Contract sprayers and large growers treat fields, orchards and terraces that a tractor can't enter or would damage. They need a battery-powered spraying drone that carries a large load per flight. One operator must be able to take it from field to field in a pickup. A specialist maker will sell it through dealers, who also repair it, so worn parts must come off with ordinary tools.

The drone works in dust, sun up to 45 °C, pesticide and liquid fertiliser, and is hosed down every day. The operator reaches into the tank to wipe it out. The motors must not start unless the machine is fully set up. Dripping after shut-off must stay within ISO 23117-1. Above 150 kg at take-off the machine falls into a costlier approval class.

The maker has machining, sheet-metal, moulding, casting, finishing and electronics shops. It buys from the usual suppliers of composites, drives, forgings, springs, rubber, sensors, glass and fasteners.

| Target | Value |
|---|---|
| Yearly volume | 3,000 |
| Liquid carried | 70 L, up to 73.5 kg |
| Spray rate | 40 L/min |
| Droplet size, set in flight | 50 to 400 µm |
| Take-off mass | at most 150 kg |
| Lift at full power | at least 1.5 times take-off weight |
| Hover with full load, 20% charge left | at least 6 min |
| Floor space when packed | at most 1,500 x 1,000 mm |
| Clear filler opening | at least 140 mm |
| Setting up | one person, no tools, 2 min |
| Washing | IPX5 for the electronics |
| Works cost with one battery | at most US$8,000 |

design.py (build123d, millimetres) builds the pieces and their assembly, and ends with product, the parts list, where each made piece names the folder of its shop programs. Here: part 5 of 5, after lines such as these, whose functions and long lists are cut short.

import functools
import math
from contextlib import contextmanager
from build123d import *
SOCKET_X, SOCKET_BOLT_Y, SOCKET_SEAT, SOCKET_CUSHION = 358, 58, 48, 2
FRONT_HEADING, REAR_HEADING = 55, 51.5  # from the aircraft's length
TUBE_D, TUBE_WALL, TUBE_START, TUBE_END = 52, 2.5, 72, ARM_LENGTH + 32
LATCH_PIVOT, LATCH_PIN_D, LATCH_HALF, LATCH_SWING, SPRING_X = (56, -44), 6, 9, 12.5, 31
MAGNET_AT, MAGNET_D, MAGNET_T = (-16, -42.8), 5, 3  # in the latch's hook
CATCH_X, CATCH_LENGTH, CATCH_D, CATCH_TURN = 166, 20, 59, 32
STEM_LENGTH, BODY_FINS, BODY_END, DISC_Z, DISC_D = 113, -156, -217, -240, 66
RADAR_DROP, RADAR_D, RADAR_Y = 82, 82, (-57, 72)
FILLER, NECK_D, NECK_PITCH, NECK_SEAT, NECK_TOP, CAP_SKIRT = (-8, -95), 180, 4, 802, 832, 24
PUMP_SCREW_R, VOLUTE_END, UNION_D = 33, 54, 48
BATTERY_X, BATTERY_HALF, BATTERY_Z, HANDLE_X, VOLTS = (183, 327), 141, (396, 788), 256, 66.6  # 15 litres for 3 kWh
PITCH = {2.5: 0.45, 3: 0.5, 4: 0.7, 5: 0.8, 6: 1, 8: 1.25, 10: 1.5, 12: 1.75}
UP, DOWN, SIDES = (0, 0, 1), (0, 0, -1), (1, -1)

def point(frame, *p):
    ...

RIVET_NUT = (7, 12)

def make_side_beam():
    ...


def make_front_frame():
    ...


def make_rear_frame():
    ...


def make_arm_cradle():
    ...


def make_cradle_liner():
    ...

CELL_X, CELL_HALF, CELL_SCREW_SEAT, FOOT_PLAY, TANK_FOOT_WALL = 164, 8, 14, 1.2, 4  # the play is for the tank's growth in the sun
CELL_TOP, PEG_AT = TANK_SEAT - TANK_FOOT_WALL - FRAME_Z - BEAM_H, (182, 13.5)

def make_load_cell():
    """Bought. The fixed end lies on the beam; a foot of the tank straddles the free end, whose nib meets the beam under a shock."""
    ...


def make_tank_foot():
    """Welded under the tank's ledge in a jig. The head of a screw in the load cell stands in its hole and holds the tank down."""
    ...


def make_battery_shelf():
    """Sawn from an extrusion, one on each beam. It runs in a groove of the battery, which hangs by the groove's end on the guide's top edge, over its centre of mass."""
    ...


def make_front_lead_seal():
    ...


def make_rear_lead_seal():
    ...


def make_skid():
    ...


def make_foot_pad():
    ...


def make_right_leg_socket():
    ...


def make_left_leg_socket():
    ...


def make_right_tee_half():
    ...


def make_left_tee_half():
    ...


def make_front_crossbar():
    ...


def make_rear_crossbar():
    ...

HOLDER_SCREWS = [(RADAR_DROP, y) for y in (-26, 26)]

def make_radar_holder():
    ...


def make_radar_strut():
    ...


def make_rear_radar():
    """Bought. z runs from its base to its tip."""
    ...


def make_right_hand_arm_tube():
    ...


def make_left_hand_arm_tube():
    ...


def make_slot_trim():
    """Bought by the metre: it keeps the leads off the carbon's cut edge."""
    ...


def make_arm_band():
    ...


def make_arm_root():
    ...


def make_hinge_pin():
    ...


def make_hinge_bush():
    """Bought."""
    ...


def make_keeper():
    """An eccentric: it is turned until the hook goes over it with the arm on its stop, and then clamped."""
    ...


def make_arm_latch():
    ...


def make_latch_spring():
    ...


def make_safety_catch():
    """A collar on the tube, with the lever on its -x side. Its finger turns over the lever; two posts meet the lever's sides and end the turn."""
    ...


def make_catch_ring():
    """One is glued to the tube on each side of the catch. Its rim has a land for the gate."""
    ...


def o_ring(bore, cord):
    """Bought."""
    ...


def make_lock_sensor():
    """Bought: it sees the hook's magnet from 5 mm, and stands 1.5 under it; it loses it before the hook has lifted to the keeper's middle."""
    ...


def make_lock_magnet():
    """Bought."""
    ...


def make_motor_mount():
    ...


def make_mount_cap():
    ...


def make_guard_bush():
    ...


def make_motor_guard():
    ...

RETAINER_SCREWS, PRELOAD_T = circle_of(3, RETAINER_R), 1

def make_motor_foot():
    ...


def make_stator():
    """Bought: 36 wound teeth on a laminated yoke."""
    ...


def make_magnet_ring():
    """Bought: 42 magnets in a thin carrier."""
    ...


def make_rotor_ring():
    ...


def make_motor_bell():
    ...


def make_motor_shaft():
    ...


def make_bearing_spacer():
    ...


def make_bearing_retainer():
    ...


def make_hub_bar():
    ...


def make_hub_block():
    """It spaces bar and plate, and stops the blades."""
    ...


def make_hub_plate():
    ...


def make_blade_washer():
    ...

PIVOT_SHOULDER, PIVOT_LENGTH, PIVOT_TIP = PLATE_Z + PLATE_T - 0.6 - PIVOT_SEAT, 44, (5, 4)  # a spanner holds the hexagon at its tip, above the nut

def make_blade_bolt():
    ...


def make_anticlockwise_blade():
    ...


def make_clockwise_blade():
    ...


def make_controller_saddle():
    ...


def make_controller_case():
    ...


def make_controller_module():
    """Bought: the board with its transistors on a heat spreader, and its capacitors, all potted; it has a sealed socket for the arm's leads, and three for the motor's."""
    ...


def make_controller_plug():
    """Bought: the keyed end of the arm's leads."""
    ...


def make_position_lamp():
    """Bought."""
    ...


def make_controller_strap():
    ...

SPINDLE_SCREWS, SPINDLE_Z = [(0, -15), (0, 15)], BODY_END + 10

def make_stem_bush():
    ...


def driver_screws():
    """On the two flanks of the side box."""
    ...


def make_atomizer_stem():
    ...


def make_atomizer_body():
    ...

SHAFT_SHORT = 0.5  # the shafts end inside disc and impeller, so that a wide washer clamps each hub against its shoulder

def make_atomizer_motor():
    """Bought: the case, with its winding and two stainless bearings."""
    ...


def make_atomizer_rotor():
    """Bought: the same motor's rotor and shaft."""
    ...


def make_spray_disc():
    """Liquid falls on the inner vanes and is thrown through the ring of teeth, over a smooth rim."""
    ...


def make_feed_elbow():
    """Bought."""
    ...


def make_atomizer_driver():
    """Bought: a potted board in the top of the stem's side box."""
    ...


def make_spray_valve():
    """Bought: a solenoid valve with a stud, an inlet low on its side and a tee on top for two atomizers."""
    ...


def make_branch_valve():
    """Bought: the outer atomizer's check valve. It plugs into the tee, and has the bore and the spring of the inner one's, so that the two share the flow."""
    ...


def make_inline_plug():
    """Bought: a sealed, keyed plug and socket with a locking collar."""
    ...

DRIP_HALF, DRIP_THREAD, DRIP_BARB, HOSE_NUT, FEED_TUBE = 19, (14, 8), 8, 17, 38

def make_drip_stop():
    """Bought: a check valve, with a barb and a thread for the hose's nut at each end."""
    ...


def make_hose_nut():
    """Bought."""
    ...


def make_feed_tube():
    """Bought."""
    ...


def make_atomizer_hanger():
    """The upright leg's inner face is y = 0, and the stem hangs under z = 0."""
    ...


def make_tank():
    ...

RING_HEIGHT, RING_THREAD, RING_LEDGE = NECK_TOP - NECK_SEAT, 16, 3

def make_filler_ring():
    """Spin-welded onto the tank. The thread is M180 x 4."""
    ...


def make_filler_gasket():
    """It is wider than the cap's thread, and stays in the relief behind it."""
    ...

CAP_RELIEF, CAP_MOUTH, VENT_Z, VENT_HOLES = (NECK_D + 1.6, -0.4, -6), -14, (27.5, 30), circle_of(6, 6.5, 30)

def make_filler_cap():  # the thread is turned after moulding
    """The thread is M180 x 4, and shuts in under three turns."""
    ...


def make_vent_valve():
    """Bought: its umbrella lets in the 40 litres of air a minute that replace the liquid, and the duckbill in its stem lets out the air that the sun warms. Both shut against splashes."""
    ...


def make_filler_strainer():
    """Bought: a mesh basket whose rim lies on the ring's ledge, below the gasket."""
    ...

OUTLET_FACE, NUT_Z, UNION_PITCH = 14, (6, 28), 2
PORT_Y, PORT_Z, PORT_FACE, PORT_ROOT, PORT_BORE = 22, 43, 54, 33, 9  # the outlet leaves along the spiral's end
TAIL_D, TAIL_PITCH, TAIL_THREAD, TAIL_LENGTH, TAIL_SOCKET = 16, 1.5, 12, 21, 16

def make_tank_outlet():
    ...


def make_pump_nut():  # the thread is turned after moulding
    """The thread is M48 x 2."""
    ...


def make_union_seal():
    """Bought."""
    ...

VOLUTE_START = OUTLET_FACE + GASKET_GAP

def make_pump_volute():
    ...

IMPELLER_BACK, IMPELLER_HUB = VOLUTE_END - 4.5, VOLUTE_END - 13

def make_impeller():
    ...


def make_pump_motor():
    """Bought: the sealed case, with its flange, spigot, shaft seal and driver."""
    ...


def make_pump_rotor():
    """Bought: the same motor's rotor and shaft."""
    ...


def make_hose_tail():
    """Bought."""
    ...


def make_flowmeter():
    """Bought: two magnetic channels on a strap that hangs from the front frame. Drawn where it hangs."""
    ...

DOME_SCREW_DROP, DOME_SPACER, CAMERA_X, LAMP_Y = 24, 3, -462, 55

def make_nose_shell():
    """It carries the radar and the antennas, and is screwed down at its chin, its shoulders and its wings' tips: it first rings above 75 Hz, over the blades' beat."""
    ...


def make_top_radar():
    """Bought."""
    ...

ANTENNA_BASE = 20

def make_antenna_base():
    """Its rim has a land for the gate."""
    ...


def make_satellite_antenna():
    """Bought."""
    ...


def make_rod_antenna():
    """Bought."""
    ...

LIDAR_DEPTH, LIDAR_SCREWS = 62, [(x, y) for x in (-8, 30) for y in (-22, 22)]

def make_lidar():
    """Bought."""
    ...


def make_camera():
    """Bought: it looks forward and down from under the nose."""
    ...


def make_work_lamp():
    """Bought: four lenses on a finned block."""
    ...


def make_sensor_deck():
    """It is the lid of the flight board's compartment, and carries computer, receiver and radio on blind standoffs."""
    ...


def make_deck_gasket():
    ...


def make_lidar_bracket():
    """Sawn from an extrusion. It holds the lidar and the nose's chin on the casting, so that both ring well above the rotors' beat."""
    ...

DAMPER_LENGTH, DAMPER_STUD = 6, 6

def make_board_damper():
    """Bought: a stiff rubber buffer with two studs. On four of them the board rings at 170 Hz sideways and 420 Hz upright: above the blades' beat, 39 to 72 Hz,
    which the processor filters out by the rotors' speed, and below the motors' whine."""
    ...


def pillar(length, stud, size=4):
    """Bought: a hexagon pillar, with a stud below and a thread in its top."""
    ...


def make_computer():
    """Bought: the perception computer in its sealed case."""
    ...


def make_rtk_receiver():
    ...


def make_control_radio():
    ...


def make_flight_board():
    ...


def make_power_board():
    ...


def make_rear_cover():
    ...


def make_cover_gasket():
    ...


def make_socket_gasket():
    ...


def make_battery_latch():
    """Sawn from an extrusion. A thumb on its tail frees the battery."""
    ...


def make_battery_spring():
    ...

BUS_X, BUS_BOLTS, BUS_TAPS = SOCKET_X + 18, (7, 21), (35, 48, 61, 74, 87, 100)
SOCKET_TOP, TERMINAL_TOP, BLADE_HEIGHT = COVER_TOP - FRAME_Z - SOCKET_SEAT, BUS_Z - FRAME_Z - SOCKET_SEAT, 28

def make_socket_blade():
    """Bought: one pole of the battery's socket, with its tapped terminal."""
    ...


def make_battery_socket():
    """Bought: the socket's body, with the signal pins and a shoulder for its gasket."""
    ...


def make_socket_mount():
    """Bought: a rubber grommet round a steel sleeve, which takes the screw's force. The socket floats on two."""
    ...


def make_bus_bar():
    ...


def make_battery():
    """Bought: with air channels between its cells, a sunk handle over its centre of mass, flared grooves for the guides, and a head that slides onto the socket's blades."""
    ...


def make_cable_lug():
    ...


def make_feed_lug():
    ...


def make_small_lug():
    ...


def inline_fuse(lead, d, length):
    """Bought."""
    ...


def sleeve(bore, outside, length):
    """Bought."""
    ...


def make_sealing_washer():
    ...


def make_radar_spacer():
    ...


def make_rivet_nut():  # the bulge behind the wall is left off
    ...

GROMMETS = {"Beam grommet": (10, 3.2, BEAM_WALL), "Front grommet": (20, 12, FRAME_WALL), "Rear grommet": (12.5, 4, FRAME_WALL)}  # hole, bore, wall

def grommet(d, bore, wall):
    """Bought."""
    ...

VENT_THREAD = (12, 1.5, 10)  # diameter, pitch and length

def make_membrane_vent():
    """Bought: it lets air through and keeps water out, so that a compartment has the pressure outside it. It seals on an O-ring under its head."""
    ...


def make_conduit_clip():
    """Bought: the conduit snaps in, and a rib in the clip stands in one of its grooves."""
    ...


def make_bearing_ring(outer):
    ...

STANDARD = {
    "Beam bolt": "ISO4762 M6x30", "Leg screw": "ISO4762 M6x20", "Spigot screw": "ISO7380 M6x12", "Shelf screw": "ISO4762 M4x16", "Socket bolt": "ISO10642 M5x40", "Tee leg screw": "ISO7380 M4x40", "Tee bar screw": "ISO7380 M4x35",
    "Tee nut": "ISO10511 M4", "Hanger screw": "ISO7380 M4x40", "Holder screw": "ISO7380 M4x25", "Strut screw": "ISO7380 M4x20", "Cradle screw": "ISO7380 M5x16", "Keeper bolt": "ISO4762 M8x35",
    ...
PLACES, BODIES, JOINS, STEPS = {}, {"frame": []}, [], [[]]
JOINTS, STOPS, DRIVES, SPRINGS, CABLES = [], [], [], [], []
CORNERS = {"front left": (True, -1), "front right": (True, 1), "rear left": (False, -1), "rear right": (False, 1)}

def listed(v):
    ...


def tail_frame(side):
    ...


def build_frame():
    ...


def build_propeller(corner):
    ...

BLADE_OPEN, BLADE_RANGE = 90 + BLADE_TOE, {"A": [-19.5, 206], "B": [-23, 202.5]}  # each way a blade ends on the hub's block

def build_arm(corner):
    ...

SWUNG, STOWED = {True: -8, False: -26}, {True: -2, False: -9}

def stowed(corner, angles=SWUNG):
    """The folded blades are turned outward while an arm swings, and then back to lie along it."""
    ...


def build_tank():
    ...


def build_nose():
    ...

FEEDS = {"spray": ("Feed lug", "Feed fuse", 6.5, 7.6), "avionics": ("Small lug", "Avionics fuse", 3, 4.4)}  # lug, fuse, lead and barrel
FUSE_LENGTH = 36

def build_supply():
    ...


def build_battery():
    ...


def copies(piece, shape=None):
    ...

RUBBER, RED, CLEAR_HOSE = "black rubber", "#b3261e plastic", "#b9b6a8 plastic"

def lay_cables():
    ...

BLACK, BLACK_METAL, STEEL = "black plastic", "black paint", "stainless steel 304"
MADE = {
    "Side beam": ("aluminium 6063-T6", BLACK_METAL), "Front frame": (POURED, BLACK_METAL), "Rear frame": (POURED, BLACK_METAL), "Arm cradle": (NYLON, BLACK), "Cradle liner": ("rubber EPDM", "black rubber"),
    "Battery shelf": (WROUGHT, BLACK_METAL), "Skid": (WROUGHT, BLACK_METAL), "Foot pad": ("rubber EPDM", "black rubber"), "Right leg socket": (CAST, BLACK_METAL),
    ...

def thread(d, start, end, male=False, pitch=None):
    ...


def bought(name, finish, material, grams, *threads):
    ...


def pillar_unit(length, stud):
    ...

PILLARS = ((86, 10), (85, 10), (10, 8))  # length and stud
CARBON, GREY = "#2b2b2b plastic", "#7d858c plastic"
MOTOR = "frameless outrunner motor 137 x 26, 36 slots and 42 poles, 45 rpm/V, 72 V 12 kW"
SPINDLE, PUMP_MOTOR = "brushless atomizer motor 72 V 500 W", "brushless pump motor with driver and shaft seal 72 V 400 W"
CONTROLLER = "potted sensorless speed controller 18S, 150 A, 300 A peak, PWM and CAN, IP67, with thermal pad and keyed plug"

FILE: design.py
BLADE_SOCKET = "blade battery socket 100 V, 500 A, 1000 A for 30 s"
BOUGHT = {
    "Right-hand arm tube": bought("carbon fibre tube 52 x 47 x 827, slotted", CARBON, "carbon fibre", 490),
    "Left-hand arm tube": bought("carbon fibre tube 52 x 47 x 827, slotted the other way", CARBON, "carbon fibre", 490),
    "Clockwise blade": bought("folding carbon propeller blade 63 inch CW", CARBON, "carbon fibre", 300),
    "Anticlockwise blade": bought("folding carbon propeller blade 63 inch CCW", CARBON, "carbon fibre", 300),
    "Hinge bush": bought("flanged plain bush 16 x 18 x 20, flange 24 x 1", "bronze", "bronze", 11),
    "Load cell": bought("beam load cell 100 kg with overload stop and CAN transmitter, IP67, 12 V", BLACK_METAL, "aluminium", 120, thread(5, (PEG_AT[0], -CELL_HALF, PEG_AT[1]), (PEG_AT[0], CELL_HALF, PEG_AT[1]))),
    "Stator": bought(MOTOR, "copper", "copper", 1250),
    "Magnet ring": bought(MOTOR, "nickel", "steel", 270),
    "Bearing outer ring": {"bought": "BEARING 6004"}, "Bearing inner ring": {"bought": "BEARING 6004"},
    "Preload spring": bought("wave spring for a 6004 bearing, 41 x 35, free height 3, 130 N at 1", STEEL, "stainless spring steel 301", 2),
    "Controller module": bought(CONTROLLER, BLACK, "FR4", 260), "Controller plug": bought(CONTROLLER, "#d9b921 plastic", "PA6", 25),
    "Lock sensor": bought("sealed omnipolar Hall switch 12 V, NPN, 30 mT, 8 x 14 x 5", BLACK, "PBT", 3), "Lock magnet": {"bought": f"MAGNET {MAGNET_D}x{MAGNET_T}", "finish": "nickel"},
    "Catch O-ring": {"bought": "ORING 52x2", "finish": "black rubber", "material": "rubber EPDM"},
    "Board damper": bought("rubber buffer M3, 8 x 6, 70 Shore A, 80 N/mm and 13 in shear", RUBBER, "stainless steel", 2,
                           thread(3, (0, 0, 0), (0, 0, -DAMPER_STUD), True), thread(3, (0, 0, DAMPER_LENGTH), (0, 0, DAMPER_LENGTH + DAMPER_STUD), True)),
    "Position lamp": bought("LED position lamp 12 V 1 W", "#b8bdc0 plastic", "PC", 10),
    "Atomizer motor": bought(SPINDLE, BLACK_METAL, "aluminium", 190, *(thread(3, (x, y, 0), (x, y, 7)) for x, y in SPINDLE_SCREWS)),
    "Atomizer rotor": bought(SPINDLE, STEEL, "stainless steel", 110, thread(3, (0, 0, DISC_Z + 4 + SHAFT_SHORT - SPINDLE_Z), (0, 0, DISC_Z + 13 - SPINDLE_Z))),
    "Atomizer driver": bought("brushless driver board 100 V 15 A with a 12 V valve output, potted", BLACK, "FR4", 30,
                              *(thread(2.5, listed(point(at, 0, 0, -2.55)), listed(point(at, 0, 0, -9))) for at in driver_screws())),
    "Spray valve": bought("solenoid valve 12 V 6 W with tee", "#5d6b78 plastic", "PP", 110, thread(6, (0, 0, 0), (0, 0, -10), True)),
    "Inline plug": bought("sealed inline plug and socket, 4 poles, 20 A", "#e8701e plastic", "PA6", 14),
    "Pump plug": bought("sealed inline plug and socket, 4 poles, 10 A", BLACK, "PA6", 14),
    "Drip stop": bought("inline check valve 0.3 bar, 8 mm hose", BLACK, "PP", 12, *(thread(DRIP_THREAD[0], (0, 0, s * DRIP_HALF), (0, 0, s * (DRIP_HALF + DRIP_THREAD[1])), True, 1.5) for s in SIDES)),
    "Branch valve": bought("plug-in check valve 0.3 bar, 8 mm hose", BLACK, "PP", 4),
    "Hose nut": bought("hose nut M14 x 1.5, for 8 mm hose", "#d8452a plastic", "PP", 3, thread(DRIP_THREAD[0], (0, 0, 0), (0, 0, DRIP_THREAD[1] + 1), pitch=1.5)),
    "Feed tube": bought("nylon tube 8 x 6 x 38", BLACK, "PA6", 1),
    "Feed elbow": bought("push-in elbow M10 x 1 with thread seal, 8 mm hose", BLACK, "acetal", 5, thread(10, (0, 0, 0), (0, 0, -8), True, 1)),
    "Pump motor": bought(PUMP_MOTOR, BLACK_METAL, "aluminium", 260),
    "Pump rotor": bought(PUMP_MOTOR, STEEL, "stainless steel", 100, thread(3, (0, 0, IMPELLER_HUB - VOLUTE_END + SHAFT_SHORT), (0, 0, IMPELLER_HUB - VOLUTE_END + 9))),
    "Union seal": bought("flat FKM union gasket 22 x 44 x 2", "black rubber", "rubber FKM", 4),
    "Pump seal": {"bought": "ORING 55x2", "finish": "black rubber", "material": "rubber FKM"},
    "Vent valve": bought("FKM umbrella and duckbill combination valve 21 mm for a 3.5 mm hole, opens inward at 2 mbar and outward at 10", "black rubber", "rubber FKM", 1),
    "Guard bush": bought("flanged compression limiter 5.3 x 8 x 12.4", "aluminium", "aluminium", 1),
    "Stem bush": bought("flanged compression limiter 5.3 x 7 x 5, knurled, press-in", STEEL, "stainless steel", 1),
    "Rivet nut": bought("knurled blind rivet nut M5, flush head", STEEL, "stainless steel", 2, thread(5, (0, 0, RIVET_NUT[1]), (0, 0, 0))),
    "Sealing washer": bought("bonded sealing washer M4, 4.5 x 7 x 1, stainless with an FKM lip, self-centring", STEEL, "stainless steel", 0.2),
    "Radar spacer": bought("spacer 5.3 x 8 x 3", "aluminium", "aluminium", 0.3),
    "Feed lug": bought("crimp lug 10 mm2 M5", "tin", "copper", 5), "Small lug": bought("crimp lug 1 mm2 M5", "tin", "copper", 2),
    "Feed fuse": bought("inline fuse 80 A 80 V", BLACK, "PA6", 15), "Avionics fuse": bought("inline fuse 10 A 80 V", BLACK, "PA6", 5),
    "Hose tail": bought("push-in fitting M16 x 1.5 with O-ring, 12 mm hose", BLACK, "acetal", 9, thread(TAIL_D, (0, 0, 0), (0, 0, -TAIL_THREAD), True, TAIL_PITCH)),
    "Filler strainer": bought("filler strainer basket 162 x 90", "#d8d8d0 plastic", "PP", 45),
    "Flowmeter": bought("two-channel magnetic flowmeter 2 x 25 L/min, 12 V 1.5 W", BLACK, "PP", 320),
    "Rear radar": bought("rotating millimetre-wave radar 12 V 8 W, side mounted", "#55565a plastic", "PC", 380, *(thread(4, (0, y, 0), (0, y, 12)) for _, y in HOLDER_SCREWS),
                         thread(4, (0, 0, RADAR_Y[1] - RADAR_Y[0]), (0, 0, RADAR_Y[1] - RADAR_Y[0] - 12))),
    "Top radar": bought("rotating millimetre-wave radar 12 V 8 W, dome", GREY, "PC", 430, *(thread(5, (0, s * 44, -DOME_SCREW_DROP), (0, s * 32, -DOME_SCREW_DROP)) for s in SIDES)),
    "Lidar": bought("solid-state lidar 12 V 8 W", "#1e1c1e plastic", "aluminium", 520, *(thread(4, (x, y, -LIDAR_DEPTH), (x, y, 9 - LIDAR_DEPTH)) for x, y in LIDAR_SCREWS)),
    "Camera": bought("2K night-vision camera 12 V 2 W", BLACK, "PC", 120, thread(8, (0, 0, 0), (0, 0, 6.5), True)),
    "Work lamp": bought("LED work lamp 12 V 8 W", BLACK_METAL, "aluminium", 55, thread(6, (0, 0, 0), (0, 0, 9), True)),
    "Satellite antenna": bought("RTK helix antenna", GREY, "PC", 40, thread(8, (0, 0, -ANTENNA_BASE), (0, 0, -ANTENNA_BASE - 10), True)),
    "Rod antenna": bought("2.4 GHz rod antenna", BLACK, "TPE", 25, thread(6, (0, 0, 0), (0, 0, 12), True)),
    "Computer": bought("sealed perception computer with video input, IP67, 12 V 11 W", BLACK_METAL, "aluminium", 330),
    "RTK receiver": bought("sealed RTK receiver for two antennas, UART, IP67, 12 V 1 W", BLACK_METAL, "aluminium", 50),
    "Control radio": bought("sealed 2.4 GHz control and video radio for two antennas, UART and Ethernet, IP67, 12 V 3 W", BLACK_METAL, "aluminium", 55),
    "Long pillar": pillar_unit(*PILLARS[0]), "Short pillar": pillar_unit(*PILLARS[1]), "Wing pillar": pillar_unit(*PILLARS[2]),
    "Battery socket": bought(BLADE_SOCKET, BLACK, "PBT", 130), "Socket mount": bought("rubber grommet mount with flanged steel sleeve M5, for an 11 mm hole, floats 1.5 mm", RUBBER, "rubber EPDM", 3),
    "Socket blade": bought(BLADE_SOCKET, "copper", "copper", 210, *(thread(6, (BUS_X - SOCKET_X + x, 0, TERMINAL_TOP), (BUS_X - SOCKET_X + x, 0, TERMINAL_TOP - 12)) for x in BUS_BOLTS)),
    **{name: bought(f"split rubber grommet for a {d} mm hole", RUBBER, "rubber EPDM", 0.5) for name, (d, _, _) in GROMMETS.items()},
    "Slot trim": bought("rubber edge trim for a 2.5 mm wall, 140 long", RUBBER, "rubber EPDM", 1),
    "Conduit clip": bought("screw-on clip for corrugated conduit NW17", BLACK, "PA6", 3),
    "Membrane vent": bought("screw-in PTFE membrane vent M12 x 1.5 with O-ring, IP67", BLACK, "PA6", 2, thread(VENT_THREAD[0], (0, 0, 0), (0, 0, -VENT_THREAD[2]), True, VENT_THREAD[1])),
    "Cable lug": bought("crimp lug 16 mm2 M5", "tin", "copper", 6),
    "Battery": bought("lithium battery 18S 66.6 V 45 Ah with protection, thermistor, fuse and main switch", "#303030 plastic", "PC", 20000),
}

PAYLOAD, THRUST = 73.5, 620  # kg of liquid, and newtons from one rotor at full power
FLIGHT = 1080

if __name__ == "__main__":
    build_frame()
    build_supply()
    for corner in CORNERS:
        build_arm(corner)
    build_nose()
    build_tank()
    for corner in CORNERS:
        build_propeller(corner)
    build_battery()
    lay_cables()

    assembly = Compound(children=[
        *copies("Side beam", make_side_beam()),  # Side beam
        *copies("Front frame", make_front_frame()),  # Front frame
        *copies("Rear frame", make_rear_frame()),  # Rear frame
        *copies("Arm cradle", make_arm_cradle()),  # Arm cradle
        *copies("Cradle liner", make_cradle_liner()),  # Cradle liner
        *copies("Battery shelf", make_battery_shelf()),  # Battery shelf
        *copies("Skid", make_skid()),  # Skid
        *copies("Foot pad", make_foot_pad()),  # Foot pad
        *copies("Right leg socket", make_right_leg_socket()),  # Right leg socket
        *copies("Left leg socket", make_left_leg_socket()),  # Left leg socket
        *copies("Right tee half", make_right_tee_half()),  # Right tee half
        *copies("Left tee half", make_left_tee_half()),  # Left tee half
        *copies("Front crossbar", make_front_crossbar()),  # Front crossbar
        *copies("Rear crossbar", make_rear_crossbar()),  # Rear crossbar
        *copies("Radar holder", make_radar_holder()),  # Radar holder
        *copies("Radar strut", make_radar_strut()),  # Radar strut
        *copies("Arm root", make_arm_root()),  # Arm root
        *copies("Hinge pin", make_hinge_pin()),  # Hinge pin
        *copies("Keeper", make_keeper()),  # Keeper
        *copies("Arm latch", make_arm_latch()),  # Arm latch
        *copies("Latch spring", make_latch_spring()),  # Latch spring
        *copies("Arm band", make_arm_band()),  # Arm band
        *copies("Motor mount", make_motor_mount()),  # Motor mount
        *copies("Mount cap", make_mount_cap()),  # Mount cap
        *copies("Motor guard", make_motor_guard()),  # Motor guard
        *copies("Motor foot", make_motor_foot()),  # Motor foot
        *copies("Bearing spacer", make_bearing_spacer()),  # Bearing spacer
        *copies("Bearing retainer", make_bearing_retainer()),  # Bearing retainer
        *copies("Motor bell", make_motor_bell()),  # Motor bell
        *copies("Motor shaft", make_motor_shaft()),  # Motor shaft
        *copies("Rotor ring", make_rotor_ring()),  # Rotor ring
        *copies("Hub bar", make_hub_bar()),  # Hub bar
        *copies("Hub block", make_hub_block()),  # Hub block
        *copies("Hub plate", make_hub_plate()),  # Hub plate
        *copies("Blade washer", make_blade_washer()),  # Blade washer
        *copies("Controller case", make_controller_case()),  # Controller case
        *copies("Controller saddle", make_controller_saddle()),  # Controller saddle
        *copies("Controller strap", make_controller_strap()),  # Controller strap
        *copies("Atomizer hanger", make_atomizer_hanger()),  # Atomizer hanger
        *copies("Atomizer stem", make_atomizer_stem()),  # Atomizer stem
        *copies("Atomizer body", make_atomizer_body()),  # Atomizer body
        *copies("Spray disc", make_spray_disc()),  # Spray disc
        *copies("Tank", make_tank()),  # Tank
        *copies("Tank outlet", make_tank_outlet()),  # Tank outlet
        *copies("Filler ring", make_filler_ring()),  # Filler ring
        *copies("Filler gasket", make_filler_gasket()),  # Filler gasket
        *copies("Filler cap", make_filler_cap()),  # Filler cap
        *copies("Pump nut", make_pump_nut()),  # Pump nut
        *copies("Pump volute", make_pump_volute()),  # Pump volute
        *copies("Impeller", make_impeller()),  # Impeller
        *copies("Sensor deck", make_sensor_deck()),  # Sensor deck
        *copies("Flight board", make_flight_board()),  # Flight board
        *copies("Nose shell", make_nose_shell()),  # Nose shell
        *copies("Antenna base", make_antenna_base()),  # Antenna base
        *copies("Power board", make_power_board()),  # Power board
        *copies("Bus bar", make_bus_bar()),  # Bus bar
        *copies("Rear cover", make_rear_cover()),  # Rear cover
        *copies("Battery latch", make_battery_latch()),  # Battery latch
        *copies("Battery spring", make_battery_spring()),  # Battery spring
        *copies("Safety catch", make_safety_catch()),  # Safety catch
        *copies("Catch ring", make_catch_ring()),  # Catch ring
        *copies("Blade bolt", make_blade_bolt()),  # Blade bolt
        *copies("Tank foot", make_tank_foot()),  # Tank foot
        *copies("Lidar bracket", make_lidar_bracket()),  # Lidar bracket
        *copies("Front lead seal", make_front_lead_seal()),  # Front lead seal
        *copies("Rear lead seal", make_rear_lead_seal()),  # Rear lead seal
        *copies("Deck gasket", make_deck_gasket()),  # Deck gasket
        *copies("Cover gasket", make_cover_gasket()),  # Cover gasket
        *copies("Socket gasket", make_socket_gasket()),  # Socket gasket
        *copies("Right-hand arm tube", make_right_hand_arm_tube()),  # Right-hand arm tube
        *copies("Left-hand arm tube", make_left_hand_arm_tube()),  # Left-hand arm tube
        *copies("Clockwise blade", make_clockwise_blade()),  # Clockwise blade
        *copies("Anticlockwise blade", make_anticlockwise_blade()),  # Anticlockwise blade
        *copies("Hinge bush", make_hinge_bush()),  # Hinge bush
        *copies("Load cell", make_load_cell()),  # Load cell
        *copies("Stator", make_stator()),  # Stator
        *copies("Magnet ring", make_magnet_ring()),  # Magnet ring
        *copies("Bearing outer ring", make_bearing_ring(True)),  # Bearing outer ring
        *copies("Bearing inner ring", make_bearing_ring(False)),  # Bearing inner ring
        *copies("Controller module", make_controller_module()),  # Controller module
        *copies("Position lamp", make_position_lamp()),  # Position lamp
        *copies("Atomizer motor", make_atomizer_motor()),  # Atomizer motor
        *copies("Atomizer rotor", make_atomizer_rotor()),  # Atomizer rotor
        *copies("Atomizer driver", make_atomizer_driver()),  # Atomizer driver
        *copies("Spray valve", make_spray_valve()),  # Spray valve
        *copies("Inline plug", make_inline_plug()),  # Inline plug
        *copies("Drip stop", make_drip_stop()),  # Drip stop
        *copies("Hose nut", make_hose_nut()),  # Hose nut
        *copies("Feed tube", make_feed_tube()),  # Feed tube
        *copies("Feed elbow", make_feed_elbow()),  # Feed elbow
        *copies("Pump motor", make_pump_motor()),  # Pump motor
        *copies("Pump rotor", make_pump_rotor()),  # Pump rotor
        *copies("Union seal", make_union_seal()),  # Union seal
        *copies("Pump seal", o_ring(55, 2)),  # Pump seal
        *copies("Vent valve", make_vent_valve()),  # Vent valve
        *copies("Guard bush", make_guard_bush()),  # Guard bush
        *copies("Rivet nut", make_rivet_nut()),  # Rivet nut
        *copies("Radar spacer", make_radar_spacer()),  # Radar spacer
        *copies("Feed lug", make_feed_lug()),  # Feed lug
        *copies("Feed fuse", inline_fuse(FEEDS["spray"][2], 12.5, FUSE_LENGTH)),  # Feed fuse
        *copies("Hose tail", make_hose_tail()),  # Hose tail
        *copies("Filler strainer", make_filler_strainer()),  # Filler strainer
        *copies("Flowmeter", make_flowmeter()),  # Flowmeter
        *copies("Rear radar", make_rear_radar()),  # Rear radar
        *copies("Top radar", make_top_radar()),  # Top radar
        *copies("Lidar", make_lidar()),  # Lidar
        *copies("Camera", make_camera()),  # Camera
        *copies("Work lamp", make_work_lamp()),  # Work lamp
        *copies("Satellite antenna", make_satellite_antenna()),  # Satellite antenna
        *copies("Rod antenna", make_rod_antenna()),  # Rod antenna
        *copies("Computer", make_computer()),  # Computer
        *copies("Long pillar", pillar(*PILLARS[0])),  # Long pillar
        *copies("Short pillar", pillar(*PILLARS[1])),  # Short pillar
        *copies("Battery socket", make_battery_socket()),  # Battery socket
        *copies("Socket blade", make_socket_blade()),  # Socket blade
        *copies("Beam grommet", grommet(*GROMMETS["Beam grommet"])),  # Beam grommet
        *copies("Front grommet", grommet(*GROMMETS["Front grommet"])),  # Front grommet
        *copies("Rear grommet", grommet(*GROMMETS["Rear grommet"])),  # Rear grommet
        *copies("Cable lug", make_cable_lug()),  # Cable lug
        *copies("Battery", make_battery()),  # Battery
        *copies("Controller plug", make_controller_plug()),  # Controller plug
        *copies("Lock sensor", make_lock_sensor()),  # Lock sensor
        *copies("Board damper", make_board_damper()),  # Board damper
        *copies("Branch valve", make_branch_valve()),  # Branch valve
        *copies("Small lug", make_small_lug()),  # Small lug
        *copies("Preload spring", sleeve(35, 41, PRELOAD_T)),  # Preload spring
        *copies("Catch O-ring", o_ring(TUBE_D - 0.3, 2)),  # Catch O-ring
        *copies("Avionics fuse", inline_fuse(FEEDS["avionics"][2], 8, FUSE_LENGTH)),  # Avionics fuse
        *copies("Beam bolt"),  # Beam bolt
        *copies("Leg screw"),  # Leg screw
        *copies("Shelf screw"),  # Shelf screw
        *copies("Socket bolt"),  # Socket bolt
        *copies("Tee leg screw"),  # Tee leg screw
        *copies("Tee bar screw"),  # Tee bar screw
        *copies("Tee nut"),  # Tee nut
        *copies("Hanger screw"),  # Hanger screw
        *copies("Holder screw"),  # Holder screw
        *copies("Strut screw"),  # Strut screw
        *copies("Cradle screw"),  # Cradle screw
        *copies("Keeper bolt"),  # Keeper bolt
        *copies("Latch pin"),  # Latch pin
        *copies("Root bolt"),  # Root bolt
        *copies("Pin washer"),  # Pin washer
        *copies("Pin screw"),  # Pin screw
        *copies("Retainer screw"),  # Retainer screw
        *copies("Ring screw"),  # Ring screw
        *copies("Shaft washer"),  # Shaft washer
        *copies("Shaft screw"),  # Shaft screw
        *copies("Mount bolt"),  # Mount bolt
        *copies("Guard screw"),  # Guard screw
        *copies("Hub screw"),  # Hub screw
        *copies("Blade nut"),  # Blade nut
        *copies("Module screw"),  # Module screw
        *copies("Case screw"),  # Case screw
        *copies("Strap screw"),  # Strap screw
        *copies("Stem screw"),  # Stem screw
        *copies("Body screw"),  # Body screw
        *copies("Spindle screw"),  # Spindle screw
        *copies("Shaft end screw"),  # Shaft end screw
        *copies("Thin nut"),  # Thin nut
        *copies("Pump screw"),  # Pump screw
        *copies("Computer screw"),  # Computer screw
        *copies("Board standoff"),  # Board standoff
        *copies("Board screw"),  # Board screw
        *copies("Lidar screw"),  # Lidar screw
        *copies("Cover screw"),  # Cover screw
        *copies("Radar screw"),  # Radar screw
        *copies("Stud nut"),  # Stud nut
        *copies("Battery socket screw"),  # Battery socket screw
        *copies("Bus bolt"),  # Bus bolt
        *copies("Lug screw"),  # Lug screw
        *copies("Angle screw"),  # Angle screw
        *copies("Blade spring"),  # Blade spring
        *copies("Nut washer"),  # Nut washer
        *copies("Shaft end washer"),  # Shaft end washer
        *copies("Meter screw"),  # Meter screw
        *copies("Bracket screw"),  # Bracket screw
        *copies("Tank screw"),  # Tank screw
        *copies("Battery latch pin"),  # Battery latch pin
        *copies("Driver screw"),  # Driver screw
        *copies("Lock magnet", make_lock_magnet()),  # Lock magnet
        *copies("Slot trim", make_slot_trim()),  # Slot trim
        *copies("Conduit clip", make_conduit_clip()),  # Conduit clip
        *copies("Membrane vent", make_membrane_vent()),  # Membrane vent
        *copies("Clip screw"),  # Clip screw
        *copies("Vent nut"),  # Vent nut
        *copies("Spigot screw"),  # Spigot screw
        *copies("Socket mount", make_socket_mount()),  # Socket mount
        *copies("Board nut"),  # Board nut
        *copies("Stem bush", make_stem_bush()),  # Stem bush
        *copies("RTK receiver", make_rtk_receiver()),  # RTK receiver
        *copies("Control radio", make_control_radio()),  # Control radio
        *copies("Pump plug", make_inline_plug()),  # Pump plug
        *copies("Wing pillar", pillar(*PILLARS[2])),  # Wing pillar
        *copies("Sealing washer", make_sealing_washer()),  # Sealing washer
    ])

    pieces = {name: {"folder": name.lower().replace(" ", "_"), "material": material, "finish": finish} for name, (material, finish) in MADE.items()}
    pieces |= BOUGHT | {name: {"bought": size, "finish": STEEL} for name, size in STANDARD.items()}
    for name, grams in (("Pin washer", 6), ("Shaft end washer", 0.4)):
        pieces[name] = bought("large washer " + STANDARD[name], STEEL, "stainless steel", grams)
    pieces["Hub screw"] |= {"finish": "blackened steel", "material": STEEL}
    pieces["Filler ring"]["threads"] = [thread(NECK_D, (0, 0, RING_HEIGHT), (0, 0, RING_HEIGHT - RING_THREAD), True, NECK_PITCH)]
    pieces["Filler cap"]["threads"] = [thread(NECK_D, (0, 0, CAP_MOUTH), (0, 0, CAP_RELIEF[2]), pitch=NECK_PITCH)]
    pieces["Blade bolt"]["threads"] = [thread(8, (0, 0, PIVOT_LENGTH), (0, 0, PIVOT_SHOULDER + PITCH[8]), True)]
    pieces["Pump nut"]["threads"] = [thread(UNION_D, (0, 0, NUT_Z[1]), (0, 0, OUTLET_FACE), pitch=UNION_PITCH)]
    pieces["Pump volute"]["threads"] = [thread(UNION_D, (0, 0, VOLUTE_START), (0, 0, NUT_Z[1] + 1), True, UNION_PITCH)]
    blades, turning = [j["name"] for j in JOINTS if "blade" in j["name"]], [d["joint"] for d in DRIVES]

    product = {
        "name": "Folding 70 litre spraying quadcopter",
        "yearly": 3000,
        "pieces": pieces,
        "bodies": BODIES,
        # Screws in metal are set with medium threadlocker, which is not listed; "weld" on the tank is a spin weld, or at its feet a hot-plate weld, and "crimp" the setting of a rivet nut
        "joins": JOINS,
        "joints": JOINTS,
        "stops": STOPS,
        "springs": SPRINGS,
        "drives": DRIVES,
        # 66.6 V, 270 A in hover and 690 A for seconds: battery > socket > bus bars > a red and a black 16 mm2 lead through each arm > plug > speed controller > three 10 mm2 phase leads > stator.
        # 66.6 V spray, 41 A (51 A on a low pack, 62 A peak): bus bars > 80 A fuse > 10 mm2 > power board > a 15 A fuse, a plug with two contacts a pole and a lead for each pump (6 A, driver inside)
        # and for each atomizer's driver (7.2 A, 11 A peak); the outer one also works the spray valve.
        # 66.6 V avionics, 1.2 A, on leads of its own: bus bars > 10 A fuse > power board > a 2 A fuse before each of two converters.
        # 12 V A, 3.3 A: by the right feed to the flight board; through fuses of 1 and 2 A to radar, flowmeter, load cells, lock sensors and lamps.
        # 12 V B, limited to 3.3 A: by the left feed to the flight board and on to the computer, which supplies lidar, top radar and camera, and takes their data.
        # 12 V from A or B through two diodes: a 1 A fuse, a serial port and a lead each for the RTK receiver and the control radio, which also carries the computer's video.
        # From the same, 3.3 V, 0.5 A: processor, two inertial sensors, compass, barometer. So position, the pilot's link and the stop outlive the computer and either converter.
        # Each speed controller has a PWM wire of its own, and CAN 1 (500 kbit/s) as the second way. Pumps, atomizers, sensors and the battery's own data are on CAN 2 (125 kbit/s). Each port has a TVS array at its feed plug.
        # Each arm's lock sensor has an input, and the motors don't start until all four hooks are down. The motors are sensorless and have no brakes.
        # Stop: the switch on the battery opens its main transistors and cuts all drives; the remote stops the motors through the flight board.
        # Both boards are varnished, and lie with the bus bars in compartments that gaskets, sealing washers and lead seals shut and a membrane vents.
        # Hoses and the conduits NW17 at the hinges are listed as cables, and a lead with several cores as one; the braided sleeve that keeps the harness from chafing in the spigots and beams is not drawn
        "cables": CABLES,
        "order": STEPS[0],
        "tools": [{"on": "Tank-1", "at": [-50, 0, 580], "payload_kg": PAYLOAD}],
        "balances": True,

        "show": [
            {"move": {name: BLADE_OPEN for name in blades}, "seconds": 1},
            {"move": {name: FLIGHT for name in turning}, "seconds": 2, "steady": True},
            {"move": {name: 0 for name in blades}, "seconds": 0.6},
            {"move": {c + " catch": CATCH_TURN for c in CORNERS}, "seconds": 0.3},
            {"move": {c + " latch": LATCH_SWING for c in CORNERS} | {c + " rotor": FLIGHT + (stowed(c) if CORNERS[c][0] else 180) for c in CORNERS}, "seconds": 0.4},
            # one side at a time: with both front arms folded and both rear arms out, the empty aircraft would tip back
            *(step for side in ("left", "right") for step in (
                {"move": {f"front {side} arm": 180 - FRONT_HEADING}, "seconds": 0.5},
                {"move": {f"rear {side} rotor": FLIGHT + 360 + stowed("rear " + side)}, "seconds": 0.2},
                {"move": {f"rear {side} arm": 180 - REAR_HEADING}, "seconds": 0.5})),
            {"move": {c + " rotor": FLIGHT + 360 * (not front) + stowed(c, STOWED) for c, (front, _) in CORNERS.items()} | {c + " latch": 0 for c in CORNERS}, "seconds": 0.4},
        ],
        "carries": [{"on": ["Tank-1"], "newtons": round(9.81 * PAYLOAD)}],
        "spec": {
            "grams": 66000,
            "volts": VOLTS,
            "loads": [{"on": f"Hub bar-{k}", "newtons": THRUST, "way": list(UP)} for k in (1, 3)],
            "flows": [{"of": "water", "bar": 3, "in": [*FILLER, NECK_SEAT], "out": listed(point(tail_frame(s), 0, 0, 3)), "bore": PORT_BORE} for s in SIDES],
        },
    }
